Hand-over after the visit to a maker of ready-to-run model cars

They build 1/10 and 1/8 scale cars for several labels. They want one standard-size analog RC servo for steering, throttle and brake, 300,000 a year. Price decides the order: US$2.60 ex works, bagged with its horns.

Their chassis are already tooled, so these sizes are fixed:
- Tray opening 40.5 x 20.5 mm, with the servo put in from above, lead and all.
- Four mounting points on 49 x 10 mm, for rubber eyelets that need a 4.3 mm hole.
- Output axis about 10 mm from the end of the body.
- Output spline of 25 teeth, 5.9 mm across, because drivers swap horns.
- Receiver with three 0.64 mm square pins at 2.54 mm pitch. It lies up to 200 mm away.
- 30 mm free below the tray's top face and 26 mm above it, horn included.

Some cars pull two rods and some one, so horns for both go in the bag. They want pull points 10 to 25 mm from the axis, with 2.5 mm holes for ball studs.

Ratings: 3 kg at 10 mm at stall on 4.8 V, for a few seconds at a time. Ordinary driving pulls a third of that or less. Unloaded speed is 300 degrees a second on 4.8 V and 370 on 6 V. The receiver supplies 4.8 to 6 V and no more than 1 A. Pulses of 600 to 2,400 µs must swing the horn through 180 degrees, centred at 1,500 µs. Free play at the horn may be 1.5 degrees.

The cars run through wet grass and puddles, and are left in parked vehicles at 60 °C. Splash must stay out; nobody asks for diving. Mass with the lead, without horns: 45 g at most.

Our works can mould plastics and rubber, stamp, machine, cut gears, sinter, heat-treat, wind coils and assemble boards. Suppliers nearby offer castings, magnets, motors, bearings, cable and fasteners.

**Design reasoning**

**What a 10 mm arm asks for**

The rating is 3 x 9.81 x 0.010 = 0.294 N·m on 4.8 V. On 6 V the same motor pushes 6/4.8 as hard, so teeth, shaft and stops must bear 0.37 N·m. With the innermost pull point at 12.3 mm, the link then pulls sideways with 0.37/0.0123 = 30 N.

**A ratio with almost no choice**

Price points to a brushed iron-core motor. A coreless one would react faster, but costs more. The bought motor is 15 x 17 mm and gives 14,600 rpm unloaded, and 1.65 mN·m with 0.7 A at stall, on 4.8 V. Its winding is 4.8/0.7 = 6.86 ohm. With 0.3 ohm of lead and bridge in series, 1.58 mN·m remains.

I assume that the train passes on 65% of the torque. The stall rating then needs at least 0.294/(0.00158 x 0.65) = 286:1. The speed of 300 degrees a second is 50 rpm, which allows at most 14,600/50 = 292:1. Stages of 9:51, 10:52, 10:36 and 12:33 give 291.7:1. Without the 10:36 stage the others reach only 81:1, and the case has no width for larger wheels.

**Folding four stages into the tray's length**

The motor stands upright at the end away from the output. Lying down, it would need a crossed-axis stage. With a shaft for each gear, in line, the centres alone would take 11.25 + 9.3 + 9.3 + 9.0 = 38.9 mm, and the case is 37.7 mm long inside. So the first and third gears share a centre pin, and the second runs on an outer pin. That pin lands 0.3 mm from the motor's axis, so it stands on a small hood over the motor pinion. The second gear has a hollow cup that passes over the hood.

Motor, potentiometer and board lie under a 1.2 mm gear deck, and the train lies above it.

**Teeth to bear a stall**

Metal gears would survive more abuse, but they break the price. In plastic, the last stage carries 0.37/0.00825 = 45 N over 4.5 mm of face, and the stage before it about 19 N over 2.8 mm. These two get modules 0.5 and 0.4 with a 25 degree pressure angle, for broad tooth roots. I estimate 34 to 43 MPa at the roots, still to be tested. Module 0.3 on the last stage would raise its stress by 0.5/0.3, to 57 MPa or more. Damp nylon yields at about 45 MPa, and lower at 60 °C, so the third gear has no sure margin even now: it needs a stronger plastic or longer teeth, to be worked out.

The fast stages use module 0.3. Nylon (PA6) and acetal alternate, so that unlike plastics run together, and the motor pinion is hobbed brass. The two nylon wheels are moulded 0.03 mm small in radius and grow into mesh in room air.

Tooth pressure bends the centre pin over 9.6 mm between its seats: 49 N gives about 117 N·mm, or 350 MPa in a 1.5 mm pin. Hardened dowel pins yield above 1,000 MPa and bear that easily.

**Holding the output straight**

The output gear turns on a hollow post of the deck below and in a nylon bush in the roof above, about 8.1 mm apart. With the link pulling at the outer face of the T horn's boss, the bush carries 30 x 21/8.1 = 78 N, and the teeth can add 8 N. That is 86/(6 x 2.25) = 6.4 MPa against about 45 for damp nylon, and only for seconds. Ball bearings would cut friction, but this load does not need them and the price does not allow them.

A tab on the gear meets blocks in the top case at 100 degrees each way, 10 beyond the commanded swing. At stall it presses with 0.37/0.00595 = 62 N on about 2.5 x 2.5 mm, or 10 MPa.

**Reading the horn's position**

The potentiometer sits under the output and its flatted shaft enters the output gear directly. Driven from an earlier gear, it would miss the backlash of the last stage. The gear's slot narrows with its draft until it grips the flats. The stops allow 200 degrees, within the potentiometer's 220.

An analog controller and a four-transistor bridge sit on a two-layer board. Motor tags and potentiometer legs are soldered straight into it. Two trimmers on its underside set swing and neutral. The bought 26 AWG lead comes with its three-way plug crimped on.

**Three case parts without slides**

At 300,000 a year the case, gears, bush and horns are injection moulded, and the case parts are shaped to leave their moulds in a straight pull. The gears get three pin gates each, spaced evenly to keep them round. Black ABS makes the case. I estimate 12 g for its three parts; in aluminium they would weigh 12 x 2.7/1.05 = 31 g and break the mass limit.

The foot is 39.8 x 20.2 mm. The lead's grommet sticks out, so the servo tilts in lead end first. From just above the grommet to the opposite bottom edge is √(39.8² + 5.8²) = 40.2 mm, which passes a 40.5 mm opening. Four 2 x 28 mm thread-forming screws run from the cover through the middle case into the top case.

**Keeping puddles out**

Moulded gaskets would need more tools and more handling. A bead of silicone in each stepped seam runs inside the screws, so the screws need no seals. An O-ring with 1 mm cord sits in a 0.8 mm gap round the output shaft. The lead passes through a nitrile grommet with a cup of sealant that fills the grooves between the cores.

**Horns for one rod or two**

The nylon T horn has holes at 12.3 and 17 mm on three arms, and the nylon arm horn at 16.8 and 22 mm. Their sockets are 0.035 mm smaller than the spline, for a push fit, and one screw holds either.

**Assembly and service**

1. Press both pins into the deck to height, and snap in the potentiometer.
2. Screw in the motor with its pinion, solder the board, and seat the lead with its potted grommet.
3. Drop in the first and second gears, then the output gear at mid travel, then the third. Grease them.
4. Fit O-ring and bush in the top case, lay the upper bead and close the top.
5. Set the trimmers through the open bottom and lacquer the board.
6. Lay the lower bead, fit the cover and drive the four screws.

The four screws open it again, but the sealant must be cut and renewed.

**Check against the brief**

- Stall, 3 kg at 10 mm: 0.00158 x 291.7 x 0.65 = 0.30 N·m against 0.294. The margin is 2% and rests on the assumed efficiency. A winding 5 °C warmer uses it up, so the faster winding that the speed calls for must also add torque; to be tested.
- Ordinary driving, 0.1 N·m: the teeth see at most 43 x 0.1/0.37 = 12 MPa; wear and motor warmth to be tested.
- Speed: missed. The ratio gives 300 and about 370 degrees a second with no margin, and drag in the gears and O-ring will hold it below 300 on 4.8 V. The motor needs a faster winding, kept within 1 A at stall by a current limit on the board; how much faster depends on the drag, which is to be measured on first samples.
- Current: missed. At stall the motor takes 6/7.16 = 0.84 A, but a reversal at full speed adds the motor's own voltage and can briefly draw up to 12/7.16 = 1.7 A. So the board needs a current limit below 1 A, low enough that the faster winding pushes no harder than 0.37 N·m, at some cost in parts. Its circuit has to be worked out, its level set to suit the winding, and both tested on reversals.
- Swing: the stops leave room for 180 degrees and the trimmers set it; pulse response to be tested.
- Free play: tooth and bearing gaps of the last three stages add 0.6 + 0.3 + 0.1 = 1.0 degree. A centre pin 0.06 mm off and a bore 0.065 mm over add 2 x (0.06 + 0.033) x tan 25° = 0.087 mm at the last mesh, or 0.6 degree. That makes 1.6 against 1.5: missed at the limits, so pin seats and bores need closer tolerances; to be tested.
- Tray: holes (4.3 mm on 49 x 10), axis (9.9 mm from the end) and width (20.2 in 20.5) met; tilting in to be tried in the customer's tray, whose thickness must be asked.
- Height: met, 26.9 of 30 mm below the ears' underside and 23.3 of 26 above it with the taller horn, which leaves 2.7 mm for the eyelets' flanges.
- Spline (25 teeth, 5.9 mm), plug (three sockets at 2.54 mm) and pull points (12.3 to 22 mm, holes 2.5 mm): met. Lead: met, about 240 mm outside the case for 200.
- Mass: about 40 g by estimate; to be weighed.
- Splash and 60 °C: to be tested.
- Price: not costed; to be done before release, current limit included. Plastic gears, plain bearings, the iron-core motor, slide-free case moulds and dispensed seals serve it.

Some weak spots stay open. There is no clutch, so a crash or a long stall can strip teeth; the buyer must be asked whether the steering linkage has a servo saver. Nor is there a current limit or thermal cut-out, so a long stall can cook the motor, and that I do not accept: 6 x 0.84 = 5 W in a closed plastic case can burn fingers or start a fire. Safety in a long stall is missed. After a few seconds of stall the board must cut the current back; the circuit that times this has to be worked out, and the level is still to be found by test. The gear bores need ground core pins, tuned on first shots. At the tolerance limits some first stages may run rough, and a running test must sort them out until the seats are held closer. The controller's pin order and timing values must be checked against its data sheet before boards are ordered.

**Next**

The model that follows has none of these changes yet. Release waits for them all: current limit, cut-back, faster winding, stronger third gear, and closer seats and bores.

design.py (build123d, millimetres) builds the pieces and their assembly, and ends with product, the parts list, where each made piece names the folder of its shop programs. Its other words: bodies: what moves as one, the first standing still; joins: how the copies of a body hold; joints: a tree, each at 0 in the pose drawn; stops: copies that meet at the end of a range; couples: gears, screws, belts and cables; cables: drawn only; order: each copy with the way it comes from, and how far; show: about six seconds of the product at work; beside: lies by the product; in_place: wound, tied or threaded where it sits; yearly: how many are made in a year; spec: the ratings, loads, sizes and flows of such a product; drives: what moves each axis; tools: tool points with their payload; tolerances: datums, sizes and fits that matter, by piece. Part 1 of 2:

FILE: design.py
"""Standard-size analog RC servo, with its two horns and horn screw lying beside it."""
import math
from functools import cache

from build123d import *


# Case. Heights count from the bottom of the cover; x runs from the output end to the motor end.
CASE_L, CASE_W, CORNER_R = 39.8, 19.8, 1.2  # nowhere longer, so that it tilts into a 40.5 x 20.5 tray opening, lead end first
COVER_H, SEAM_Z, ROOF_Z, PAD_Z = 2.2, 24, 36.4, 36.9
DRAFT, TOP_DRAFT = 0.5, 1.5
FOOT_GROW = (SEAM_Z - COVER_H) * math.tan(math.radians(DRAFT))  # the middle case widens toward the cover
FOOT_W = CASE_W + 2 * FOOT_GROW
ROOF_EDGE_R, SKIRT_SIDE_L, SKIRT_STEP, SKIRT_EDGE_R = 0.6, 37, 0.15, 0.25  # the skirt's ends are a little narrower than its sides
NOSE_X, NOSE_Z = -18.1, 33.6  # chamfer at the output end
SLOPE_X, SLOPE_END_Z = 2.8, 31.8  # the roof falls toward the motor end
PAD_END_X, PAD_W, PAD_BULGE_R, PAD_LEAN = 0, 17.4, 3.1, 30
PLATFORM_X, PLATFORM_W, PLATFORM_BULGE_R = (0.8, 13.3), 16.8, 2.3
PLATFORM_SIDE_LEAN, PLATFORM_END_LEAN, PLATFORM_CORNER_R, PLATFORM_EDGE_R = 4, 36, 0.8, 0.25
BOSS_BASE_D, BOSS_TOP_D, BOSS_STEP, BOSS_Z, BOSS_HOLE_D = 13.8, 10.2, 0.25, 38.9, 6.5
LABEL_X, LABEL_SIZE, LABEL_CORNER_R, LABEL_MARGIN, FILM = 7.1, (10.2, 15.4), 0.2, 0.3, 0.1
STICKER_X, STICKER_D = -4.5, 10
DIMPLE_X, DIMPLE_D, DIMPLE_DEPTH, GATE_PIP_D = 9.3, 2.6, 0.3, 1.2
COVER_EDGE_R, HEAD_RECESS_R = 1, 2.1
GATE_MARK_X, GATE_MARK = 8.3, (3, 0.1, 0.7)  # where the middle case's gate is trimmed, at the lower seam: length, depth, height

# Ears: standard servo tray, four holes on 49 x 10 for rubber eyelets
EAR_SPAN, EAR_Z, EAR_T, EAR_CORNER_R, EAR_ROOT_R, EAR_MARK_D = 54.8, 26.9, 2.6, 1, 0.35, 2.6
EAR_HOLES, EAR_HOLE_D, EAR_THROAT, EAR_THROAT_R, EAR_EDGE_R = (49, 10), 4.3, 2.7, 0.55, 0.25

# Inside of the case
ROOM_L, ROOM_W, ROOM_CORNER_R = 37.7, 17.7, 0.7  # at both seams
ROOF_WALL, CEILING_Z, FLOOR_T = 1.2, 35.4, 1.2
DECK_Z, DECK_T, GEAR1_ROOM_D = 23.2, 1.2, 16.3
UNDER_DECK_Z = DECK_Z - DECK_T
TOP_COLUMN_R, MIDDLE_COLUMN_R = 1.75, 2.1
LIP_PLAY, LIP_EDGE, TOP_LIP, COVER_LIP = 0.1, 0.2, (1.1, 0.6), (1.1, 1.4)  # lips: thickness, height
LEAD_IN, INNER_R, SLIP = 0.3, 0.4, 0.06  # lead-ins, inside corners, and the gap round a part that drops in
SEAL_CHAMFER = 0.3  # leads each lip in and holds its bead of sealant, which runs inside the screws
CRUSH, CRUSH_RIB_W = 0.04, 0.6  # how far a crush rib stands into the part that it grips

# Case screws: thread-forming, with a small pan head
SCREW_GRID, SCREW_D, SCREW_L, SCREW_THREAD_L, SCREW_HEAD = (35, 15), 2, 28, 8, (3.5, 1.2)
SCREW_SEAT_Z, SCREW_HOLE_D, COVER_HOLE_D, SCREW_LEAD_IN = 1.2, 2.1, 2.2, 0.2
SCREW_WAIST_Z = (COVER_H + SEAM_Z) / 2  # the holes widen both ways from here
PILOT_D, PILOT_DEPTH = 1.55, (10.3, 6.3)  # at the output end and at the motor end

# Gear train, 292:1. Each stage: module, pinion teeth, wheel teeth, profile shift of the pinion, pressure angle, backlash taken off the wheel
STAGES = [
    (0.3, 9, 51, 0.45, 20, 0.06),
    (0.3, 10, 52, 0.4, 20, 0.05),
    (0.4, 10, 36, 0.25, 25, 0.07),  # the two slow stages have broad-footed teeth, to bear the stall torque
    (0.5, 12, 33, 0.3, 25, 0.05),  # the play in the bearings adds 0.02 to 0.04 to each backlash
]
SWELL_ROOM = 0.03  # the wheels of the two nylon gears are moulded this much under in radius, and grow into their mesh in room air
RATIOS = [large / small for _, small, large, *_ in STAGES]
MOTOR_CENTRES, PIN_CENTRES, OUTPUT_CENTRES = 9, 9.3, 11.25  # from the centre pin; gear 1 drops straight past the outer pin's boss
CENTRES = [MOTOR_CENTRES, PIN_CENTRES, PIN_CENTRES, OUTPUT_CENTRES]
OUTPUT_X = -10
CENTRE_X = OUTPUT_X + OUTPUT_CENTRES
MOTOR_X, OUTER_X = CENTRE_X + MOTOR_CENTRES, CENTRE_X + PIN_CENTRES
TRAVEL = 100  # to each stop; the longest and shortest pulses are trimmed to command 90

# Heights of the gears; each column has 0.15 to 0.2 of end play
PINION_Z = (23.1, 24.7)
GEAR1_Z = (23.5, 24.5, 26.55)  # underside, top of the wheel, top of the pinion
GEAR2_Z = (24.85, 26.25, 31.1, 34.35)  # underside, top of the wheel, top of the cup, top of the pinion
GEAR3_Z = (26.6, 31.45, 32.95, 34.25)  # underside, top of the pinion, top of the sunk hub, top of the wheel
OUTPUT_Z = (26.1, 31.1, 34.35)  # the two faces of the wheel, shoulder
GREASE_GAP, END_PLAY, WEB_T, OUTPUT_WEB_T = 0.05, 0.1, 1.3, 1.7  # the gap is under each thrust face, the play above each column
CUP_D, CUP_WALL, CUP_HUB_Z, GEAR_HUB_D = 6.7, 1.1, 28.65, 3.6
GEAR3_RIM_D, OUTPUT_RIM_D, OUTPUT_HUB_D, OUTPUT_NECK_D = 8.6, 12.2, 7.2, 6.85
GEAR_GATE_R, GEAR_GATE_D, GEAR_DIMPLE_D = (3, 4.6, 5.5, 4.8), 0.7, 1.7  # three pin gates in a ring on gears 1 to 3 and the output gear
TAB_ANGLE, TAB_R, TAB_Z = 22, 7.2, 34
STOP_W, STOP_WALL, STOP_CORE, STOP_CORE_R, STOP_R, STOP_Z = 3.3, 1.2, (3.2, 1.1), 6.2, 4.7, 31.5
GEAR3_ROOM_D = 15.7

# Pins, bearings and their seats
PIN_D, CENTRE_PIN_L, OUTER_PIN_L, PIN_TOP_Z = 1.5, 16, 10, 35.8
CENTRE_PIN_OVER, OUTER_PIN_OVER = 0.5, 0.25  # the length tolerances of ISO 8734: the deck's seats take the longest pins
CENTRE_SEAT_Z, OUTER_SEAT_Z = PIN_TOP_Z - CENTRE_PIN_L - CENTRE_PIN_OVER, PIN_TOP_Z - OUTER_PIN_L - OUTER_PIN_OVER
PIN_PLAY, BEARING_PLAY = 0.03, 0.06  # gears on pins, output gear on journal and in bush; ground core pins, tuned on first shots, hold these bores, the nylon ones as conditioned
SEAT_ZONE, BORE_BAND = 0.12, 0.065  # position of the pins' seats and the motor's hole in the deck; the gears' bores may be larger by the band, never smaller
PIN_RUN_D, DECK_SEAT_D, ROOF_SEAT_D = PIN_D + PIN_PLAY, PIN_D - 0.02, PIN_D - 0.01  # pressed into the deck, a push fit in the roof
PIN_BOSS_D, PIN_LEAD_IN, CENTRE_BOSS_D = 3.2, 0.15, 4.2
ROOF_BOSS_Z, CENTRE_BOSS_Z = OUTPUT_Z[2] + END_PLAY, GEAR3_Z[2] + END_PLAY  # the centre pin's boss reaches down into gear 3
HOOD_D, HOOD_Z, HOOD_FLAT_X = 6.2, (24.95, 25.9), OUTER_X - 1.35  # the hood over the motor pinion: its ceiling and top, and its flat toward gear 1
JOURNAL_D, JOURNAL_FOOT_D, JOURNAL_Z = 5, 5.6, (25.9, 29)
RIB_T, DECK_RIB_H, PARTITION_T, PARTITION_Z = 1, (1.1, 2.5), 1.2, 14  # deck ribs: height at the wall and at the journal
BUSH_D, BUSH_RIBS, BUSH_Z, COLLAR_D = 8.5, 12, (ROOF_BOSS_Z, 36.7), 10.8
SHAFT_CORD, SHAFT_GLAND_D, SHAFT_GLAND_Z = 1, 7.6, 38

# Output spline: Futaba-type 25 teeth, 5.9 across
SHAFT_D, SPLINE_TEETH, SPLINE_D, SPLINE_ROOT_D, SPLINE_Z = 6, 25, 5.9, 5.4, (39.5, 43.2)
SPLINE_EDGE, SPLINE_GRIP = 0.7, 0.035  # the horns' sockets are this much smaller: a push fit
HORN_PILOT_D, HORN_PILOT_DEPTH = 2, 6.5

# Motor, potentiometer and board
MOTOR_D, MOTOR_L, MOTOR_SHAFT_D, MOTOR_BOSS_D, MOTOR_BOSS_H = 15, 17, 1.5, 4.1, 0.8
MOTOR_SCREW_D, MOTOR_SCREW_L, MOTOR_SCREW_Y, MOTOR_TAG_Y, MOTOR_TAG = 1.6, 3, 5, 5.5, (1.4, 0.3)
MOTOR_SCREW_HEAD, MOTOR_TAP_DEPTH, END_CAP_H, MOTOR_VENT = (3.2, 1.3), 2.6, 2, (1.6, 5.3, 40)  # vent: size, radius, angle
ARMATURE_D, ARMATURE_Z = 9.6, (-13, -3.5)
PINION_BORE, PINION_LEAD_IN, KNURL_D = MOTOR_SHAFT_D, 0.08, 1.58  # the pinion is pressed on the shaft's knurled end
POT_SIZE, POT_Z, POT_PILOT_D, POT_PILOT_H, POT_SEAT_D = 11, (15.5, 20), 5, 1.5, 7.2
POT_SHAFT_D, POT_FLATS, POT_SHAFT_Z, POT_SLOT_Z = 3, 1.8, 33.4, 34.9
POT_SLOT_PLAY = (0.05, 0.24)  # across the flats and along them, at the mouth; the slot's draft closes on the flats and takes up the lash
WIPER_D, WIPER_Z, WIPER_PLAY = 8.2, (16.6, 17.8), 0.05
POT_LEG_X, POT_LEG_PITCH, POT_LEG = OUTPUT_X + POT_SIZE / 2 + 0.6, 2.5, (0.3, 0.7)
CLIP_X, CLIP_W, CLIP_T, CLIP_BARB, CLIP_RAMP, CLIP_WINDOW, CLIP_PLAY = OUTPUT_X - 2.9, 3, 1, 0.4, 1.3, 1.3, 0.15
FENCE_GAP, FENCE_Z, FENCE_RIB_PITCH = 0.15, 18.5, 7.6
BOARD_T, BOARD_W, BOARD_X, BOARD_NOTCH_R = 0.8, 17, (-15, 18.5), 2.4
BOARD_Z = UNDER_DECK_Z - MOTOR_L - BOARD_T
BOARD_TAG_HOLE, BOARD_LEG_HOLE, BOARD_BOSS_HOLE, LEG_TIP = 1.7, 1.1, 4.4, 0.8
RESERVOIR_AT, RESERVOIR_PITCH, RESERVOIR_HOLE = (-12, -4.7), 1.5, 0.6
CHIP_AT, CHIP_PINS, CHIP_PITCH, CHIP_HOLE = (-5.5, 6), 14, 1.27, 0.8  # the servo controller stands upright on zigzag pins
CHIP_PIN_ROOM_D = 1.8  # pockets in the cover's lip, round the clipped ends of its outer row
LEDGES, LEDGE_SIZE, LEDGE_GAP = [(-12, -1), (5.5, -1), (5.5, 1)], (1.2, 1.6), 0.3  # x and side

# Lead and grommet
CORE_D, PAD_X, PAD_PITCH = 1.2, -12.6, 1.8
LEAD_Z = 3.9
NECK_W, NECK_H, GROMMET_W, GROMMET_H, GROMMET_NOSE, GROMMET_FLANGE = 5.2, 2.8, 6.6, 3.6, 3.6, 1.5
GROMMET_TIP = (5.2, 2.8)
POTTING = (4.6, 1.8, 1.4)  # a cup round the lead in the grommet's inner face, filled with sealant
END_WALL_X = -CASE_L / 2
GROMMET_WALL = -ROOM_L / 2 - END_WALL_X
GROMMET_SQUEEZE = 0.12  # of its neck in the notch and of its bore on the lead, which it relieves of pull
# The middle core from the grommet to the plug, twice round the case: x, y, z, and the ribbon's lean inward from upright
LEAD_PATH = [
    (-26.1, -2.3, 4.4, 35), (-25.0, -6.3, 4.8, 40), (-22.6, -9.7, 5.4, 35), (-19.2, -11.9, 6.8, 30),
    (-13.5, -12.0, 9.4, 15), (-2.5, -12.1, 13.0, 10), (8, -12.2, 14.8, 10), (17, -12.1, 15.5, 10),
    (21.3, -9.8, 15.8, 5), (22.5, -4, 16, 0), (22.5, 4, 16.6, 0), (21.2, 9.8, 17.3, 0), (16.5, 12, 18.1, 0),
    (6, 12.9, 19.6, 0), (-6, 12.9, 19.8, 0), (-16.5, 12.1, 19.8, 0), (-21.2, 9.6, 19.8, 0), (-22.6, 3, 19.8, 0),
    (-22.9, -4.5, 19.6, 0), (-21.6, -10.2, 19.2, 0), (-14.5, -13.4, 17.8, 0), (0.6, -16.0, 14.6, -5),
    (10.2, -18.1, 12.4, -10), (17.2, -18.1, 11.4, -10), (23.2, -13.3, 11, -10), (27.0, -6.3, 10.2, 0),
    (27.0, 1.5, 9.6, 0), (23.3, 9.2, 10.4, 5), (16.8, 13.3, 12.6, 15), (10.2, 14.9, 15.1, 20),
]

# Plug: JR type, polarised by two bevelled edges; three sockets at 2.54 pitch for 0.64 square pins
PLUG_SIZE, PLUG_PITCH, PLUG_BEVEL, PLUG_CAVITY = (7.9, 2.6, 14), 2.54, 0.6, 1.7
PLUG_WINDOW_Z, PLUG_LATCH_Z, CONTACT_Z = (8.3, 10), 6, (1, 8.4, 13.2)
PLUG_AT, PLUG_HEADING, PLUG_RISE, PLUG_LEAN = (3.3, 17.8, 17.7), 145.5, 20.5, 22

# Horns. Both have the spline socket on one face and a link boss on the other.
HORN_T, HORN_HOLE_D, HORN_EDGE_R, SOCKET_DEPTH, HORN_FLOOR = 3, 2.5, 0.25, 3.4, 0.8
HORN_SCREW_HOLE_D, HORN_SEAT_D, LINK_BOSS_H = 3, 5.8, 3
T_ARM_W, T_HOLES, T_REACH, T_HUB_D, T_HUB_H, T_HUB_ROOT_R, T_BOSS_W = 11.6, (12.3, 17), 20.6, 9.8, 2.7, 0.4, 6.6
EJECTOR_D, EJECTOR_DEPTH, EJECTOR_AT, EJECTOR_INNER = 3, 0.06, (15.2, 3.4), 7.6
ARM_HOLES, ARM_ROOT_D, ARM_TIP_D, ARM_BOSS_W, ARM_DRAFT = (16.8, 22), 10, 6.8, 5.8, 5
ARM_HUB_D, ARM_HUB_H = 9.2, 4.4
HORN_SCREW_D, HORN_SCREW_L, HORN_SCREW_HEAD, HORN_SCREW_PITCH, HORN_SCREW_CORE = 2.6, 6, (4.8, 1.5), 0.9, 1.9
T_HORN_LIES, ARM_HORN_LIES, HORN_SCREW_LIES = (-18.6, -40.2, -22), (-21.3, -55.1, 154.5), (-12.4, -56.1, 84)

UP = (Align.CENTER, Align.CENTER, Align.MIN)
DOWN = (Align.CENTER, Align.CENTER, Align.MAX)


def tan(degrees):
    return math.tan(math.radians(degrees))


def polar(radius, degrees):
    return Vector(radius, 0).rotate(Axis.Z, degrees)


def level(z):
    return Plane.XY.offset(z)


def drafted(outline, start_z, end_z, angle=DRAFT):
    """Prisms of an outline that narrow from start_z toward end_z by the draft angle (widen, if it is negative)."""
    way = Vector(0, 0, end_z - start_z)
    neutral = Plane((0, 0, start_z), z_dir=way)
    prisms = [Solid.extrude(level(start_z) * face, way) for face in outline.faces()]
    return [prism.draft([f for f in prism.faces() if abs(f.normal_at().Z) < 0.5], neutral, angle) for prism in prisms]


@cache
def corner_blocks(radius, corner_r=None):
    """Four rounded blocks that reach this far inward past the screws, and out beyond the case."""
    reach = 4
    with BuildSketch() as blocks:
        with GridLocations(SCREW_GRID[0] + reach, SCREW_GRID[1] + reach, 2, 2):
            RectangleRounded(reach + 2 * radius, reach + 2 * radius, corner_r or radius)
    return blocks.sketch


@cache
def case_outline(width=CASE_W):
    with BuildSketch() as outline:
        RectangleRounded(CASE_L, width, CORNER_R + (width - CASE_W) / 2)
    return outline.sketch


@cache
def room_outline(column_r, inset=0):
    """The inside of a case part, with a screw column in each corner."""
    with BuildSketch() as outline:
        Rectangle(ROOM_L - 2 * inset, ROOM_W - 2 * inset)
        add(corner_blocks(column_r + inset, column_r + min(inset, ROOM_CORNER_R)), mode=Mode.SUBTRACT)
        corners = [v for v in outline.vertices() if abs(v.X) > ROOM_L / 2 - inset - 0.01 or abs(v.Y) > ROOM_W / 2 - inset - 0.01]
        fillet(corners, max(ROOM_CORNER_R - inset, ROOM_CORNER_R / 2))
    return outline.sketch


def seam_mouth(column_r, seam_z):
    """The chamfered mouth of the case part above a seam."""
    return drafted(room_outline(column_r, -SEAL_CHAMFER), seam_z, seam_z + SEAL_CHAMFER + LIP_PLAY / 2, 45)


def involute(degrees):
    return tan(degrees) - math.radians(degrees)


def toothed(module, count, shift, pressure_angle, backlash=0, phase=0):
    """Involute gear outline with round roots; a tooth points along the phase angle."""
    pitch_r = module * count / 2
    base_r = pitch_r * math.cos(math.radians(pressure_angle))
    tip_r, root_r = pitch_r + module * (1 + shift), pitch_r - module * (1.25 - shift)
    foot_r = root_r + module / 4
    start_r = max(base_r, foot_r)

    def half_tooth(radius):
        thickness = math.pi / 2 + 2 * shift * tan(pressure_angle) - backlash / module
        return math.degrees(thickness / count + involute(pressure_angle) - involute(math.degrees(math.acos(min(base_r / radius, 1)))))

    # a flank is one arc, or two on the sharply curved teeth of the smallest pinions
    stations = (0, 0.5, 1) if count > 10 else (0, 0.1, 0.33, 0.65, 1)
    step, radii, edges = 360 / count, [start_r + (tip_r - start_r) * at for at in stations], []
    for k in range(count):
        middle = phase + k * step
        back, front = ([polar(r, middle + side * half_tooth(r)) for r in radii] for side in (-1, 1))
        edges += [Edge.make_three_point_arc(*flank[i:i + 3]) for flank in (back, front) for i in range(0, len(radii) - 1, 2)]
        edges.append(Edge.make_three_point_arc(back[-1], polar(tip_r, middle), front[-1]))
        foot, next_foot = polar(foot_r, middle + half_tooth(foot_r)), polar(foot_r, middle + step - half_tooth(foot_r))
        edges.append(Edge.make_three_point_arc(foot, polar(root_r, middle + step / 2), next_foot))
        if start_r > foot_r:
            edges += [Edge.make_line(front[0], foot), Edge.make_line(back[0], polar(foot_r, middle - half_tooth(foot_r)))]
    face = Face(Wire(edges))
    return face if face.normal_at().Z > 0 else -face


def pinion_outline(stage):
    module, count, _, shift, pressure_angle, _ = STAGES[stage]
    return toothed(module, count, shift, pressure_angle, phase=180 if stage else 0)


def wheel_outline(stage, room=0):
    """The wheel takes the profile shift that closes the mesh at the stage's centres, less its room to swell."""
    module, small, count, shift, pressure_angle, backlash = STAGES[stage]
    half_sum = (small + count) / 2
    working_angle = math.degrees(math.acos(module * half_sum * math.cos(math.radians(pressure_angle)) / CENTRES[stage]))
    both_shifts = half_sum * (involute(working_angle) - involute(pressure_angle)) / tan(pressure_angle)
    return toothed(module, count, both_shifts - shift - room / module, pressure_angle, backlash, 180 / count)


def spline_outline(grip=0):
    step = 360 / SPLINE_TEETH
    tooth = [(SPLINE_ROOT_D, -0.4), (SPLINE_D, -0.15), (SPLINE_D, 0.15), (SPLINE_ROOT_D, 0.4)]
    return Face(Wire.make_polygon([polar((d - grip) / 2, (k + at) * step) for k in range(SPLINE_TEETH) for d, at in tooth]))


def turned(*points, x=0, y=0):
    """A solid of revolution about an upright axis at x, y, from (radius, z) points."""
    section = Face(Wire.make_polygon([(x + r, y, z) for r, z in points]))
    return Solid.revolve(section, 360, Axis((x, y, 0), (0, 0, 1)))


def socket(d, mouth_z, end_z, x=0, y=0, lead=LEAD_IN, draft=DRAFT):
    """A cored hole with a lead-in at its mouth; d is its size at the far end."""
    way = math.copysign(1, end_z - mouth_z)
    mouth_r = d / 2 + (abs(end_z - mouth_z) - lead) * tan(draft)
    throat = [(mouth_r, mouth_z + way * lead)] if lead else []
    return turned((0, mouth_z), (mouth_r + lead, mouth_z), *throat, (d / 2, end_z), (0, end_z), x=x, y=y)


def screw_places():
    return [(place.position.X, place.position.Y) for place in GridLocations(*SCREW_GRID, 2, 2).local_locations]


# ---------------------------------------------------------------- top case

def roof_profile(inset=0):
    """The case seen from the side; with an inset, the ceiling under it."""
    end = CASE_L / 2 + 1
    nose_rise = (ROOF_Z - NOSE_Z) / (NOSE_X + CASE_L / 2)
    fall = (ROOF_Z - SLOPE_END_Z) / (CASE_L / 2 - SLOPE_X)
    top = ROOF_Z - inset
    nose_x = NOSE_X + inset * (math.hypot(1, nose_rise) - 1) / nose_rise
    slope_x = SLOPE_X - inset * (math.hypot(1, fall) - 1) / fall
    points = [(-end, SEAM_Z), (end, SEAM_Z), (end, top - (end - slope_x) * fall), (slope_x, top), (nose_x, top), (-end, top - (end + nose_x) * nose_rise)]
    return Face(Wire.make_polygon([(x, 0, z) for x, z in points]))


@cache
def platform(inset=0, top=PAD_Z):
    """The label platform, standing out of the roof's slope; with an inset, the hollow under it."""
    base = EAR_Z + EAR_T
    start, end = PLATFORM_X[0], PLATFORM_X[1] + (PAD_Z - top) * tan(PLATFORM_END_LEAN) - inset / math.cos(math.radians(PLATFORM_END_LEAN))
    spread = (PAD_Z - base) * tan(PLATFORM_SIDE_LEAN)
    with BuildPart() as block:
        with BuildSketch(level(base)):
            with Locations((start - spread, 0)):
                Rectangle(CASE_L / 2, PLATFORM_W + 2 * (spread - inset), align=(Align.MIN, Align.CENTER))
        extrude(amount=top - base, taper=PLATFORM_SIDE_LEAN)
        split(bisect_by=Plane((end, 0, top), z_dir=(1, 0, tan(PLATFORM_END_LEAN))), keep=Keep.BOTTOM)
        if not inset:
            leaning = [e for e in block.edges() if e.bounding_box().size.Z > top - base - 0.01]
            fillet(leaning, PLATFORM_CORNER_R)
            fillet(block.faces().sort_by(Axis.Z)[-1].edges(), PLATFORM_EDGE_R)
    return block.part


@cache
def top_room(grow=0):
    """The hollow of the top case; with grow it reaches that far into the walls."""
    with BuildPart() as room:
        extrude(roof_profile(ROOF_Z - CEILING_Z - grow), CASE_W, both=True)
        add(platform(ROOF_WALL - grow, CEILING_Z + grow))
        add(drafted(room_outline(TOP_COLUMN_R, -grow), SEAM_Z, CEILING_Z + grow), mode=Mode.INTERSECT)
    return room.part


@cache
def ears():
    """Both mounting ears as one plate, with their open holes."""
    with BuildPart() as plate:
        with BuildSketch(mode=Mode.PRIVATE) as outline:
            RectangleRounded(EAR_SPAN, CASE_W, EAR_CORNER_R)
            with GridLocations(*EAR_HOLES, 2, 2):
                Circle(EAR_HOLE_D / 2, mode=Mode.SUBTRACT)
            with GridLocations(EAR_SPAN, EAR_HOLES[1], 2, 2):
                Rectangle(EAR_SPAN - EAR_HOLES[0], EAR_THROAT, mode=Mode.SUBTRACT)
            throats = [v for v in outline.vertices() if abs(v.X) > EAR_HOLES[0] / 2 and abs(abs(abs(v.Y) - EAR_HOLES[1] / 2) - EAR_THROAT / 2) < 0.01]
            fillet(throats, EAR_THROAT_R)
        add(drafted(outline.sketch, EAR_Z, EAR_Z + EAR_T, TOP_DRAFT))
        fillet(plate.faces().sort_by(Axis.Z)[-1].edges(), EAR_EDGE_R)
    return plate.part


@cache
def stop_block():
    """One of the two cored blocks, tied to roof and wall, that the output gear's tab meets."""
    face = Plane((OUTPUT_X, 0, 0), x_dir=polar(1, 180 - TRAVEL - TAB_ANGLE / 2), z_dir=(0, 0, 1))
    with BuildPart() as block:
        with BuildSketch(mode=Mode.PRIVATE) as section:
            with Locations(face):
                with Locations((STOP_R, 0)):
                    Rectangle(ROOM_W / 2, STOP_W, align=(Align.MIN, Align.MAX))
                with Locations((STOP_CORE_R, -STOP_WALL)):
                    RectangleRounded(*STOP_CORE, INNER_R, align=(Align.MIN, Align.MAX), mode=Mode.SUBTRACT)
            Rectangle(CASE_L, ROOM_W + 2 * INNER_R, mode=Mode.INTERSECT)
            with Locations((CENTRE_X, 0)):
                Circle(GEAR3_ROOM_D / 2, mode=Mode.SUBTRACT)
        add(drafted(section.sketch, STOP_Z, CEILING_Z, -DRAFT))
    return block.part


@cache
def make_top_case():
    with BuildPart() as top:
        # gear housing with its chamfered nose and falling roof
        add(drafted(case_outline(), EAR_Z, ROOF_Z + 1, TOP_DRAFT))
        extrude(roof_profile(), CASE_W, both=True, mode=Mode.INTERSECT)
        rim = [e for e in top.edges() if e.bounding_box().min.Z > EAR_Z + EAR_T and (abs(e.center().Y) > 1 or e.center().Z < ROOF_Z - 0.01)]
        fillet(rim, ROOF_EDGE_R)
        # skirt and ears
        with BuildPart() as skirt:
            extrude(level(SEAM_Z) * case_outline(CASE_W - 2 * SKIRT_STEP), EAR_Z - SEAM_Z)
            fillet(skirt.faces().sort_by(Axis.Z)[0].edges(), SKIRT_EDGE_R)
            with Locations((0, 0, SEAM_Z)):
                Box(SKIRT_SIDE_L, CASE_W, EAR_Z - SEAM_Z, align=UP)
        add(ears())
        for side in (1, -1):
            with BuildSketch(Plane((side * CASE_L / 2, 0, EAR_Z), x_dir=(side, 0, 0), z_dir=(0, side, 0))):
                Rectangle(EAR_ROOT_R, EAR_ROOT_R, align=(Align.MIN, Align.MIN))
                with Locations((EAR_ROOT_R, EAR_ROOT_R)):
                    Circle(EAR_ROOT_R, mode=Mode.SUBTRACT)
            extrude(amount=CASE_W / 2 - CORNER_R, both=True)
        with BuildSketch(level(EAR_Z)):
            with GridLocations(EAR_HOLES[0], 0, 2, 1):
                Circle(EAR_MARK_D / 2)
        extrude(amount=EJECTOR_DEPTH, mode=Mode.SUBTRACT)
        # pad round the output, label platform and the bulge over the centre pin
        with BuildSketch(mode=Mode.PRIVATE) as pad:
            with Locations((NOSE_X, 0)):
                Rectangle(PAD_END_X - NOSE_X, PAD_W, align=(Align.MIN, Align.CENTER))
            with Locations((CENTRE_X, 0)):
                Circle(PAD_BULGE_R, mode=Mode.SUBTRACT)
        add(drafted(pad.sketch, ROOF_Z, PAD_Z, PAD_LEAN))
        add(platform())
        with Locations((CENTRE_X, 0, CEILING_Z)):
            Cylinder(PLATFORM_BULGE_R, PAD_Z - CEILING_Z, align=UP)
        with BuildSketch(level(PAD_Z)):
            with Locations((LABEL_X, 0)):
                RectangleRounded(LABEL_SIZE[0] + 2 * LABEL_MARGIN, LABEL_SIZE[1] + 2 * LABEL_MARGIN, LABEL_MARGIN)
        extrude(amount=-FILM, mode=Mode.SUBTRACT)
        # stepped conical output boss
        step_z, top_r = BOSS_Z - BOSS_STEP, BOSS_TOP_D / 2
        add(turned((0, PAD_Z), (BOSS_BASE_D / 2, PAD_Z), (top_r + 0.1, step_z), (top_r - 0.15, step_z), (top_r - 0.2, BOSS_Z), (0, BOSS_Z), x=OUTPUT_X))
        # hollow, bush collar, pin bosses and stops
        add(top_room(), mode=Mode.SUBTRACT)
        add(seam_mouth(TOP_COLUMN_R, SEAM_Z), mode=Mode.SUBTRACT)
        for x, d, z in ((OUTPUT_X, COLLAR_D, ROOF_BOSS_Z), (CENTRE_X, CENTRE_BOSS_D, CENTRE_BOSS_Z), (OUTER_X, PIN_BOSS_D, ROOF_BOSS_Z)):
            with Locations((x, 0, z)):
                Cone(d / 2, d / 2 + 0.1, CEILING_Z - z, align=UP)
        add([stop_block(), stop_block().mirror(Plane.XZ)])
        # bush seat, seal gland, shaft hole, pin sockets and screw pilots
        add(socket(BUSH_D, ROOF_BOSS_Z, BUSH_Z[1], OUTPUT_X), mode=Mode.SUBTRACT)
        add(socket(SHAFT_GLAND_D, BUSH_Z[1], SHAFT_GLAND_Z, OUTPUT_X, lead=0.1), mode=Mode.SUBTRACT)
        add(socket(BOSS_HOLE_D, SHAFT_GLAND_Z, BOSS_Z, OUTPUT_X, lead=0.1), mode=Mode.SUBTRACT)
        for x, z in ((CENTRE_X, CENTRE_BOSS_Z), (OUTER_X, ROOF_BOSS_Z)):
            add(socket(ROOF_SEAT_D, z, PIN_TOP_Z + 0.15, x, lead=PIN_LEAD_IN, draft=0), mode=Mode.SUBTRACT)
        add([socket(PILOT_D, SEAM_Z, SEAM_Z + PILOT_DEPTH[x > 0], x, y, SCREW_LEAD_IN) for x, y in screw_places()], mode=Mode.SUBTRACT)
    return top.part


# ---------------------------------------------------------------- middle case

CLIP_Y = POT_SIZE / 2 + SLIP
CLIP_CATCH_Z = POT_Z[0] - CLIP_PLAY


def opposite_pair(shape):
    """A shape, and its copy half a turn round the output axis."""
    return [shape, shape.rotate(Axis((OUTPUT_X, 0, 0), (0, 0, 1)), 180)]


@cache
def pot_clip():
    """A hook that hangs from the deck and catches under the potentiometer."""
    tip_z = CLIP_CATCH_Z - CLIP_RAMP
    root_y = CLIP_Y + (UNDER_DECK_Z - CLIP_CATCH_Z) * tan(DRAFT)
    section = [(root_y, UNDER_DECK_Z), (root_y + CLIP_T + 0.05, UNDER_DECK_Z), (CLIP_Y + CLIP_T, tip_z), (CLIP_Y + 0.1, tip_z),
               (CLIP_Y - CLIP_BARB, CLIP_CATCH_Z - 0.25), (CLIP_Y - CLIP_BARB, CLIP_CATCH_Z), (CLIP_Y, CLIP_CATCH_Z)]
    with BuildPart() as clip:
        extrude(Face(Wire.make_polygon([(CLIP_X, y, z) for y, z in section])), CLIP_W, both=True)
        with BuildSketch(mode=Mode.PRIVATE) as strip:
            with Locations((CLIP_X, 0)):
                Rectangle(CLIP_W, CASE_W)
        add(drafted(strip.sketch, UNDER_DECK_Z, tip_z), mode=Mode.INTERSECT)
    return clip.part


@cache
def clip_window():
    """The window in the deck through which the mould forms a hook's barb."""
    with BuildSketch() as window:
        with Locations((CLIP_X, CLIP_Y)):
            Rectangle(CLIP_W, CLIP_WINDOW, align=(Align.CENTER, Align.MAX))
    return drafted(window.sketch, CLIP_CATCH_Z, DECK_Z + 0.5, -DRAFT)[0]


@cache
def pot_fence():
    """A rib from wall to wall under the deck; its two crush ribs keep the potentiometer from turning."""
    side_x = OUTPUT_X + POT_SIZE / 2
    with BuildPart() as fence:
        with BuildSketch(mode=Mode.PRIVATE) as plan:
            with Locations((side_x + FENCE_GAP, 0)):
                Rectangle(RIB_T, ROOM_W + 2 * LEAD_IN, align=(Align.MIN, Align.CENTER))
        add(drafted(plan.sketch, UNDER_DECK_Z, FENCE_Z))
        crest_x, foot_x = side_x - CRUSH, side_x + FENCE_GAP + RIB_T / 4
        with BuildSketch(*(Plane.XZ.offset(side * FENCE_RIB_PITCH / 2) for side in (1, -1))):
            Polygon((foot_x, FENCE_Z), (foot_x, UNDER_DECK_Z), (crest_x, UNDER_DECK_Z), (crest_x, FENCE_Z + RIB_T), align=None)
        extrude(amount=CRUSH_RIB_W / 2, both=True)
    return fence.part


def hood_room():
    """Room for the motor's boss and pinion; the hood's flat opens it toward gear 1."""
    return socket(MOTOR_BOSS_D + 2 * SLIP - 0.05, UNDER_DECK_Z, HOOD_Z[0], MOTOR_X, lead=SCREW_LEAD_IN)


def top_lip():
    return drafted(room_outline(TOP_COLUMN_R, LIP_PLAY), SEAM_Z, SEAM_Z + TOP_LIP[1], 1)


def gate_mark():
    with BuildPart(mode=Mode.PRIVATE) as mark:
        with Locations((GATE_MARK_X, FOOT_W / 2, COVER_H)):
            Box(*GATE_MARK, align=(Align.CENTER, Align.MAX, Align.MIN))
    return mark.part


@cache
def make_middle_case():
    pocket_r = MOTOR_D / 2 + SLIP
    with BuildPart() as middle:
        # shell, open below
        add(drafted(case_outline(FOOT_W), COVER_H, SEAM_Z))
        add(gate_mark(), mode=Mode.SUBTRACT)
        with BuildPart(mode=Mode.SUBTRACT) as bay:
            add(drafted(room_outline(MIDDLE_COLUMN_R), COVER_H, UNDER_DECK_Z))
            fillet(bay.faces().sort_by(Axis.Z)[-1].edges(), INNER_R)
        add(seam_mouth(MIDDLE_COLUMN_R, COVER_H), mode=Mode.SUBTRACT)
        # locating lip, and sunk gear deck with room for gear 1
        add(top_lip())
        chamfer(middle.faces().sort_by(Axis.Z)[-1].edges(), LIP_EDGE)
        add(drafted(room_outline(TOP_COLUMN_R, LIP_PLAY + TOP_LIP[0]), SEAM_Z + TOP_LIP[1], DECK_Z, 1), mode=Mode.SUBTRACT)
        with Locations((CENTRE_X, 0, DECK_Z)):
            Cylinder(GEAR1_ROOM_D / 2, SEAM_Z + TOP_LIP[1] - DECK_Z, align=UP, mode=Mode.SUBTRACT)
        # hollow journal of the output gear with three ribs out to the walls
        foot_z, top_z = JOURNAL_Z
        add(turned((0, DECK_Z), (JOURNAL_FOOT_D / 2, DECK_Z), (JOURNAL_FOOT_D / 2 - 0.05, foot_z), (JOURNAL_D / 2 + (top_z - 0.2 - foot_z) * tan(DRAFT), foot_z),
                   (JOURNAL_D / 2, top_z - 0.2), (JOURNAL_D / 2 - 0.2, top_z), (0, top_z), x=OUTPUT_X))
        reach = ROOM_W / 2 - LIP_PLAY - TOP_LIP[0] / 2
        for angle in (90, 180, 270):
            with BuildSketch(Plane((OUTPUT_X, 0, DECK_Z), x_dir=polar(1, angle), z_dir=polar(1, angle - 90))):
                Polygon((0, 0), (reach, 0), (reach, DECK_RIB_H[0]), (JOURNAL_D / 2, DECK_RIB_H[1]), (0, DECK_RIB_H[1]), align=None)
            extrude(amount=RIB_T / 2, both=True)
        # thrust boss of gear 1; hood over the pinion with the outer pin's boss
        with Locations((CENTRE_X, 0, DECK_Z)):
            Cylinder(GEAR_HUB_D / 2, GEAR1_Z[0] - GREASE_GAP - DECK_Z, align=UP)
        with BuildPart():
            boss_r, boss_top = PIN_BOSS_D / 2, CUP_HUB_Z - GREASE_GAP
            add(turned((0, DECK_Z), (HOOD_D / 2, DECK_Z), (HOOD_D / 2 - 0.05, HOOD_Z[1]), (boss_r + 0.05, HOOD_Z[1]), (boss_r, boss_top), (0, boss_top), x=OUTER_X))
            split(bisect_by=Plane((HOOD_FLAT_X, 0, HOOD_Z[1]), z_dir=(1, 0, -tan(DRAFT))))
        add(hood_room(), mode=Mode.SUBTRACT)
        # motor pocket: a partition that carries the centre pin's boss, and three ribs
        with BuildSketch(mode=Mode.PRIVATE) as ribs:
            with Locations((MOTOR_X - pocket_r, 0)):
                Rectangle(PARTITION_T, ROOM_W + 0.6, align=(Align.MAX, Align.CENTER))
            with Locations((MOTOR_X, 0)):
                with PolarLocations(pocket_r, 3, -90, 270):
                    Rectangle(ROOM_W / 2 + LEAD_IN - pocket_r, PARTITION_T, align=(Align.MIN, Align.CENTER))
        add(drafted(ribs.sketch, UNDER_DECK_Z, PARTITION_Z))
        with BuildSketch(mode=Mode.PRIVATE) as pin_boss:
            with Locations((CENTRE_X, 0)):
                Circle(GEAR_HUB_D / 2)
            with Locations((MOTOR_X - pocket_r - 0.1, 0)):
                Rectangle(HOOD_D, HOOD_D, align=(Align.MAX, Align.CENTER), mode=Mode.INTERSECT)
        add(drafted(pin_boss.sketch, UNDER_DECK_Z, CENTRE_SEAT_Z - RIB_T))
        # rounded root of partition and boss, within the corner radius of the motor's can
        roots = middle.edges().filter_by_position(Axis.Z, UNDER_DECK_Z - 0.01, UNDER_DECK_Z + 0.01)
        fillet([e for e in roots if abs(e.center().X - CENTRE_X) < GEAR_HUB_D and abs(e.center().Y) < MOTOR_D / 2], INNER_R)
        # potentiometer seat with two hooks and two fences
        pilot_end = POT_Z[1] + POT_PILOT_H + 0.2
        with Locations((OUTPUT_X, 0, POT_Z[1])):
            Cone(POT_SEAT_D / 2, POT_SEAT_D / 2 + 0.1, UNDER_DECK_Z - POT_Z[1], align=UP)
        add(opposite_pair(clip_window()), mode=Mode.SUBTRACT)
        add(opposite_pair(pot_clip()))
        add(opposite_pair(pot_fence()))
        add(socket(POT_PILOT_D + 2 * SLIP, POT_Z[1], pilot_end, OUTPUT_X), mode=Mode.SUBTRACT)
        add(socket(POT_SHAFT_D + 0.2, pilot_end, top_z, OUTPUT_X), mode=Mode.SUBTRACT)
        # pin sockets and screw holes
        for x, z, floor in ((CENTRE_X, GEAR1_Z[0], CENTRE_SEAT_Z), (OUTER_X, CUP_HUB_Z, OUTER_SEAT_Z)):
            add(socket(DECK_SEAT_D, z - GREASE_GAP, floor, x, lead=PIN_LEAD_IN, draft=0), mode=Mode.SUBTRACT)
        with Locations((MOTOR_X, MOTOR_SCREW_Y, DECK_Z), (MOTOR_X, -MOTOR_SCREW_Y, DECK_Z)):
            Hole(MOTOR_SCREW_D / 2 + 0.1, DECK_T)
        for mouth_z, lead in ((COVER_H, SCREW_LEAD_IN), (SEAM_Z, 0)):
            add([socket(SCREW_HOLE_D, mouth_z, SCREW_WAIST_Z, x, y, lead) for x, y in screw_places()], mode=Mode.SUBTRACT)
        # notch for the grommet
        with Locations((-CASE_L / 2, 0, COVER_H)):
            Box(3, NECK_W, NECK_H, align=UP, mode=Mode.SUBTRACT)
    return middle.part


# ---------------------------------------------------------------- bottom cover

@cache
def make_bottom_cover():
    with BuildPart() as cover:
        extrude(case_outline(FOOT_W), COVER_H)
        fillet(cover.faces().sort_by(Axis.Z)[0].edges(), COVER_EDGE_R)
        # locating lip, hollow and three ledges under the board
        extrude(level(COVER_H) * room_outline(MIDDLE_COLUMN_R, LIP_PLAY), COVER_LIP[1])
        chamfer(cover.faces().sort_by(Axis.Z)[-1].edges(), LIP_EDGE)
        with BuildPart(mode=Mode.SUBTRACT) as hollow:
            add(drafted(room_outline(MIDDLE_COLUMN_R, LIP_PLAY + COVER_LIP[0]), COVER_H + COVER_LIP[1], FLOOR_T, 1))
            fillet(hollow.faces().sort_by(Axis.Z)[0].edges(), FLOOR_T / 4)
        with Locations((-ROOM_L / 2, 0, COVER_H)):
            Box(3, GROMMET_W + 0.2, COVER_LIP[1], align=UP, mode=Mode.SUBTRACT)
        # pockets in the lip for the controller's outer pins
        with Locations([(x, y, COVER_H) for x, y in chip_pins()[1::2]]):
            Cylinder(CHIP_PIN_ROOM_D / 2, COVER_LIP[1], align=UP, mode=Mode.SUBTRACT)
        with BuildSketch(mode=Mode.PRIVATE) as ledges:
            with Locations([(x, side * (BOARD_W - LEDGE_SIZE[1]) / 2) for x, side in LEDGES]):
                Rectangle(*LEDGE_SIZE)
        add(drafted(ledges.sketch, FLOOR_T, BOARD_Z - LEDGE_GAP, 1))
        # corner recesses for the screw heads, and the screws' holes
        add(drafted(corner_blocks(HEAD_RECESS_R), 0, SCREW_SEAT_Z, 2), mode=Mode.SUBTRACT)
        with Locations(level(COVER_H)):
            with GridLocations(*SCREW_GRID, 2, 2):
                Hole(COVER_HOLE_D / 2, COVER_H)
        # gate dimple with its pip, and the sticker's seat
        add(turned((GATE_PIP_D / 2, 0), (DIMPLE_D / 2, 0), (DIMPLE_D / 2 - DIMPLE_DEPTH, DIMPLE_DEPTH), (GATE_PIP_D / 2 + 0.1, DIMPLE_DEPTH), x=DIMPLE_X), mode=Mode.SUBTRACT)
        with Locations((STICKER_X, 0, 0)):
            Cylinder(STICKER_D / 2 + 0.1, FILM, align=UP, mode=Mode.SUBTRACT)
    return cover.part


# ---------------------------------------------------------------- gears, each about its own axis

def pin_bore(bottom, top):
    lead, r = 0.12, PIN_RUN_D / 2
    return turned((0, bottom), (r + lead, bottom), (r, bottom + lead), (r, top), (0, top))


def web_recess(hub_r, rim_r, floor, top):
    """Cores a wheel out between hub and rim."""
    lean = (top - floor) * tan(3)
    with BuildPart() as recess:
        with BuildSketch(Plane.XZ) as section:
            Polygon((hub_r + lean, floor), (rim_r - lean, floor), (rim_r, top), (hub_r, top), align=None)
            fillet(section.vertices().group_by(Axis.Y)[0], INNER_R)
        revolve(axis=Axis.Z)
    return recess.part


def gear_gates(gear):
    """Where the three pin gates of a gear lie: 0 to 2 for gears 1 to 3, 3 for the output gear."""
    return [polar(GEAR_GATE_R[gear], angle) for angle in (0, 120, 240)]


def gate_dimples(gear, face_z, way):
    """Dimples in a face that looks up (way 1) or down (way -1); each gate breaks off in one, below the face."""
    pip_r, rim_r, floor, pip_z = GEAR_GATE_D / 2, GEAR_DIMPLE_D / 2, face_z - way * DIMPLE_DEPTH, face_z - way * 0.1
    section = [(0, face_z), (rim_r, face_z), (rim_r - 0.15, floor), (pip_r + 0.1, floor), (pip_r, pip_z), (0, pip_z)]
    return [turned(*section, x=at.X, y=at.Y) for at in gear_gates(gear)]


@cache
def make_motor_pinion():
    with BuildPart() as pinion:
        extrude(pinion_outline(0), PINION_Z[1] - PINION_Z[0])
        add(socket(PINION_BORE, 0, PINION_Z[1] - PINION_Z[0], lead=PINION_LEAD_IN, draft=0), mode=Mode.SUBTRACT)
    return pinion.part


@cache
def make_gear_1():
    bottom, wheel_top, top = GEAR1_Z
    with BuildPart() as gear:
        extrude(level(bottom) * wheel_outline(0, SWELL_ROOM), wheel_top - bottom)
        extrude(level(wheel_top) * pinion_outline(1), top - wheel_top)
        add(pin_bore(bottom, top), mode=Mode.SUBTRACT)
        add(gate_dimples(0, bottom, -1), mode=Mode.SUBTRACT)
    return gear.part


@cache
def make_gear_2():
    bottom, wheel_top, cup_top, top = GEAR2_Z
    ceiling, cup_r = cup_top - CUP_WALL, CUP_D / 2
    with BuildPart() as gear:
        extrude(level(bottom) * wheel_outline(1), wheel_top - bottom)
        # the cup passes over the hood and lifts the pinion
        add(turned((0, wheel_top), (cup_r + CUP_WALL, wheel_top), (cup_r + CUP_WALL - 0.15, cup_top - 0.5), (cup_r + CUP_WALL - 0.65, cup_top), (0, cup_top)))
        extrude(level(cup_top) * pinion_outline(2), top - cup_top)
        add(turned((0, bottom), (cup_r, bottom), (cup_r - 0.15, ceiling - LEAD_IN), (cup_r - 0.15 - LEAD_IN, ceiling),
                   (PIN_BOSS_D / 2 + 0.1, ceiling), (PIN_BOSS_D / 2, CUP_HUB_Z), (0, CUP_HUB_Z)), mode=Mode.SUBTRACT)
        add(pin_bore(CUP_HUB_Z, top), mode=Mode.SUBTRACT)
        add(gate_dimples(1, bottom, -1), mode=Mode.SUBTRACT)
    return gear.part


@cache
def make_gear_3():
    bottom, pinion_top, hub_top, top = GEAR3_Z
    web_top, hub_r, rim_r = pinion_top + WEB_T, GEAR_HUB_D / 2, GEAR3_RIM_D / 2
    with BuildPart() as gear:
        extrude(level(bottom) * pinion_outline(3), pinion_top - bottom)
        extrude(level(pinion_top) * wheel_outline(2, SWELL_ROOM), top - pinion_top)
        # the recess takes the roof's boss, which bears on the low hub
        add(turned((0, top), (rim_r, top), (rim_r - 0.1, web_top + INNER_R), (rim_r - 0.1 - INNER_R, web_top), (hub_r + 0.2, web_top), (hub_r, hub_top), (0, hub_top)),
            mode=Mode.SUBTRACT)
        add(pin_bore(bottom, hub_top), mode=Mode.SUBTRACT)
        add(gate_dimples(2, top, 1), mode=Mode.SUBTRACT)
    return gear.part


def pot_flats(play=0, round_play=0):
    with BuildSketch(mode=Mode.PRIVATE) as flats:
        Circle((POT_SHAFT_D + round_play) / 2)
        Rectangle(POT_FLATS + play, 2 * POT_SHAFT_D, mode=Mode.INTERSECT)
    return flats.sketch


def shaft_radius(z):
    """The output shaft has its nominal size at the seal."""
    return SHAFT_D / 2 + (BUSH_Z[1] - z) * tan(DRAFT)

@cache
def make_output_gear():
    bottom, top, shoulder = OUTPUT_Z
    web_top, hub_r, neck_r, rim_r, shaft_r = bottom + OUTPUT_WEB_T, OUTPUT_HUB_D / 2, OUTPUT_NECK_D / 2, OUTPUT_RIM_D / 2, SHAFT_D / 2
    seat_z, (spline_z, tip_z) = JOURNAL_Z[1] + GREASE_GAP, SPLINE_Z
    with BuildPart() as gear:
        # spline with a rounded end
        add(drafted(spline_outline(), spline_z, tip_z))
        with BuildPart(mode=Mode.INTERSECT) as blank:
            with Locations((0, 0, spline_z)):
                Cylinder(shaft_r, tip_z - spline_z, align=UP)
            fillet(blank.edges().sort_by(Axis.Z)[-1], SPLINE_EDGE)
        # wheel, cored from above, with hub and journal
        extrude(level(bottom) * wheel_outline(3), top - bottom)
        add(turned((0, top), (neck_r + 0.04, top), (neck_r, shoulder), (shaft_radius(shoulder), shoulder),
                   (shaft_radius(spline_z - 0.2), spline_z - 0.2), (SPLINE_D / 2 + 0.01, spline_z), (0, spline_z)))
        add(web_recess(hub_r, rim_r, web_top, top), mode=Mode.SUBTRACT)
        # stop tab
        spread = (STOP_Z - web_top) * tan(DRAFT)
        with BuildSketch(level(web_top)):
            Polygon(*[polar(r, 180 + side * TAB_ANGLE / 2) - Vector(0, side * spread) for r, side in ((shaft_r, -1), (TAB_R, -1), (TAB_R, 1), (shaft_r, 1))], align=None)
        extrude(amount=TAB_Z - web_top, dir=(0, 0, 1), taper=DRAFT)
        # bearing bore and the slot for the potentiometer's flats
        add(socket(JOURNAL_D + BEARING_PLAY, bottom, seat_z, lead=0.2), mode=Mode.SUBTRACT)
        add(drafted(pot_flats(*POT_SLOT_PLAY), seat_z, POT_SLOT_Z), mode=Mode.SUBTRACT)
        add(drafted(pot_flats(0.4, 0.6), seat_z, seat_z + 0.4, 30), mode=Mode.SUBTRACT)
        add(gate_dimples(3, bottom, -1), mode=Mode.SUBTRACT)
        # pilot for the horn screw
        add(socket(HORN_PILOT_D, tip_z, tip_z - HORN_PILOT_DEPTH, lead=0.1), mode=Mode.SUBTRACT)
    return gear.part


@cache
def make_output_bush():
    height, bore_r, outer_r = BUSH_Z[1] - BUSH_Z[0], (SHAFT_D + BEARING_PLAY) / 2, BUSH_D / 2 - SLIP
    taper, rib_at = (height - LEAD_IN) * tan(DRAFT), BUSH_D / 2 + CRUSH - CRUSH_RIB_W / 2
    with BuildPart() as bush:
        with BuildSketch(Plane.XZ):
            Polygon((bore_r + 0.15, 0), (outer_r + taper, 0), (outer_r, height), (bore_r, height), (bore_r + taper, LEAD_IN), align=None)
        revolve(axis=Axis.Z)
        # crush ribs, which grip the seat without closing the bore
        rib = turned((0, 0), (CRUSH_RIB_W / 2 + taper, 0), (CRUSH_RIB_W / 2, height - LEAD_IN), (CRUSH_RIB_W / 4, height), (0, height))
        with PolarLocations(rib_at, BUSH_RIBS):
            add(rib)
    return bush.part


# ---------------------------------------------------------------- board, grommet, labels

@cache
def board_outline():
    with BuildSketch() as outline:
        with Locations((BOARD_X[0], 0)):
            Rectangle(BOARD_X[1] - BOARD_X[0], BOARD_W, align=(Align.MIN, Align.CENTER))
        add(corner_blocks(BOARD_NOTCH_R, 1.5), mode=Mode.SUBTRACT)
        with Locations((MOTOR_X, 0)):
            Circle(BOARD_BOSS_HOLE / 2, mode=Mode.SUBTRACT)
    return outline.sketch


def chip_pins():
    """The controller's pins from 1 on; the odd ones stand toward the middle of the board."""
    return [(CHIP_AT[0] + (k - (CHIP_PINS - 1) / 2) * CHIP_PITCH, CHIP_AT[1] + (CHIP_PITCH if k % 2 else -CHIP_PITCH)) for k in range(CHIP_PINS)]


@cache
def make_board():
    with BuildPart() as board:
        extrude(board_outline(), BOARD_T)
        with Locations((MOTOR_X, MOTOR_TAG_Y), (MOTOR_X, -MOTOR_TAG_Y)):
            Hole(BOARD_TAG_HOLE / 2)
        with Locations((POT_LEG_X, 0)):
            with GridLocations(0, POT_LEG_PITCH, 1, 3):
                Hole(BOARD_LEG_HOLE / 2)
        with Locations(RESERVOIR_AT):
            with GridLocations(RESERVOIR_PITCH, 0, 2, 1):
                Hole(RESERVOIR_HOLE / 2)
        with Locations(chip_pins()):
            Hole(CHIP_HOLE / 2)
    return board.part


def lead_section():
    """The grommet's bore for the three joined cores, across x."""
    with BuildSketch(Plane.YZ, mode=Mode.PRIVATE) as cores:
        with GridLocations(CORE_D, 0, 3, 1):
            Circle((1 - GROMMET_SQUEEZE) * CORE_D / 2)
        Rectangle(2 * CORE_D, 0.6 * CORE_D)
    return cores.sketch


@cache
def potting_cup():
    """The room for sealant round the lead, in the grommet's coordinates."""
    width, height, depth = POTTING
    with BuildPart() as cup:
        with BuildSketch(Plane.YZ.offset(GROMMET_WALL + SLIP + GROMMET_FLANGE)):
            SlotOverall(width, height)
        extrude(amount=-depth)
    return cup.part


@cache
def make_grommet():
    """Origin on the lead's axis, in the outer face of the end wall."""
    foot = COVER_H - LEAD_Z
    with BuildPart() as grommet:
        with BuildSketch(Plane.YZ):
            with Locations((0, foot)):
                Rectangle(GROMMET_W, GROMMET_H, align=(Align.CENTER, Align.MIN))
        with BuildSketch(Plane.YZ.offset(-GROMMET_NOSE)):
            Rectangle(*GROMMET_TIP)
        loft(ruled=True)
        fillet(grommet.faces().sort_by(Axis.X)[0].edges(), INNER_R)
        with Locations((0, 0, foot)):
            Box(GROMMET_WALL + SLIP, NECK_W / (1 - GROMMET_SQUEEZE), NECK_H / (1 - GROMMET_SQUEEZE), align=(Align.MIN, Align.CENTER, Align.MIN))
        with Locations((GROMMET_WALL + SLIP, 0, foot)):
            Box(GROMMET_FLANGE, GROMMET_W, GROMMET_H, align=(Align.MIN, Align.CENTER, Align.MIN))
        with Locations((GROMMET_WALL - SEAL_CHAMFER, 0, foot)):
            Box(SEAL_CHAMFER + LIP_PLAY, GROMMET_W, SEAL_CHAMFER, align=(Align.MIN, Align.CENTER, Align.MIN), mode=Mode.SUBTRACT)  # way for the seam's sealant
        add(potting_cup(), mode=Mode.SUBTRACT)
        extrude(lead_section(), GROMMET_W, both=True, mode=Mode.SUBTRACT)
    return grommet.part


@cache
def make_top_label():
    with BuildPart() as label:
        with BuildSketch():
            RectangleRounded(*LABEL_SIZE, LABEL_CORNER_R)
        extrude(amount=FILM)
    return label.part


@cache
def make_bottom_sticker():
    with BuildPart() as sticker:
        Cylinder(STICKER_D / 2, FILM, align=UP)
    return sticker.part


# ---------------------------------------------------------------- horns: plate from z = 0, hub upward, link boss downward

def horn_bore(hub_top):
    """Socket for the Futaba-type 25-tooth spline, screw hole and seat of the screw's head."""
    floor = hub_top - SOCKET_DEPTH
    seat = floor - HORN_FLOOR
    with BuildPart() as bore:
        add(drafted(spline_outline(SPLINE_GRIP), hub_top, floor))
        add(turned((0, hub_top), (SHAFT_D / 2 + 0.1, hub_top), (SPLINE_ROOT_D / 2 - 0.1, hub_top - 0.5), (0, hub_top - 0.5)))
        add(turned((0, floor), (HORN_SCREW_HOLE_D / 2, floor), (HORN_SCREW_HOLE_D / 2, seat + LEAD_IN), (HORN_SCREW_HOLE_D / 2 + LEAD_IN, seat),
                   (HORN_SEAT_D / 2 - 0.1, seat), (HORN_SEAT_D / 2, 0), (0, 0)))
    return bore.part


@cache
def make_t_horn():
    boss_end = T_REACH - T_BOSS_W / 2 - 0.1
    with BuildPart() as horn:
        with BuildSketch(mode=Mode.PRIVATE) as plate:
            SlotOverall(2 * T_REACH, T_ARM_W)
            with Locations((0, T_REACH - T_ARM_W / 2)):
                Circle(T_ARM_W / 2)
                Rectangle(T_ARM_W, T_REACH - T_ARM_W / 2, align=(Align.CENTER, Align.MAX))
        add(drafted(plate.sketch, 0, HORN_T, 1))
        fillet(horn.faces().sort_by(Axis.Z)[-1].edges(), HORN_EDGE_R)
        with BuildSketch(level(HORN_T)):
            Circle(T_HUB_D / 2)
        extrude(amount=T_HUB_H, taper=1)
        fillet(horn.edges(Select.LAST).sort_by(Axis.Z)[0], T_HUB_ROOT_R)
        fillet(horn.faces().sort_by(Axis.Z)[-1].edges(), HORN_EDGE_R)
        with BuildSketch(mode=Mode.PRIVATE) as boss:
            with Locations(((T_HOLES[0] + boss_end) / 2, 0)):
                SlotCenterToCenter(boss_end - T_HOLES[0], T_BOSS_W)
        add(drafted(boss.sketch, 0, -LINK_BOSS_H, 1))
        add(horn_bore(HORN_T + T_HUB_H), mode=Mode.SUBTRACT)
        with Locations([polar(r, angle) for r in T_HOLES for angle in (0, 90, 180)]):
            Hole(HORN_HOLE_D / 2)
        # ejector marks
        with BuildSketch(level(HORN_T)):
            with PolarLocations(EJECTOR_AT[0], 3, 0, 270):
                with GridLocations(0, 2 * EJECTOR_AT[1], 1, 2):
                    Circle(EJECTOR_D / 2)
            with GridLocations(2 * EJECTOR_INNER, 0, 2, 1):
                Circle(EJECTOR_D / 2)
        extrude(amount=-EJECTOR_DEPTH, mode=Mode.SUBTRACT)
    return horn.part


@cache
def make_arm_horn():
    tip = Vector(ARM_HOLES[1], 0)
    flank = math.degrees(math.acos((ARM_ROOT_D - ARM_TIP_D) / 2 / tip.X))
    hub_side, tip_side = polar(ARM_ROOT_D / 2, flank), tip + polar(ARM_TIP_D / 2, flank)
    with BuildPart() as horn:
        with BuildSketch(mode=Mode.PRIVATE) as plate:
            with BuildLine():
                Line(hub_side, tip_side)
                mirror(about=Plane.XZ)
                ThreePointArc(hub_side, (-ARM_ROOT_D / 2, 0), (hub_side.X, -hub_side.Y))
                ThreePointArc(tip_side, (tip.X + ARM_TIP_D / 2, 0), (tip_side.X, -tip_side.Y))
            make_face()
        add(drafted(plate.sketch, 0, HORN_T, ARM_DRAFT))
        with BuildSketch(level(HORN_T)):
            Circle(ARM_HUB_D / 2)
        extrude(amount=ARM_HUB_H, taper=1)
        fillet(horn.faces().sort_by(Axis.Z)[-1].edges(), HORN_EDGE_R)
        with BuildSketch(mode=Mode.PRIVATE) as boss:
            with Locations((sum(ARM_HOLES) / 2, 0)):
                SlotCenterToCenter(ARM_HOLES[1] - ARM_HOLES[0], ARM_BOSS_W)
        add(drafted(boss.sketch, 0, -LINK_BOSS_H, 1))
        fillet(horn.edges(Select.LAST).group_by(Axis.Z)[-1], HORN_EDGE_R)
        fillet(horn.faces().sort_by(Axis.Z)[0].edges(), HORN_EDGE_R)
        add(horn_bore(HORN_T + ARM_HUB_H), mode=Mode.SUBTRACT)
        with Locations([(r, 0) for r in ARM_HOLES]):
            Hole(HORN_HOLE_D / 2)
    return horn.part
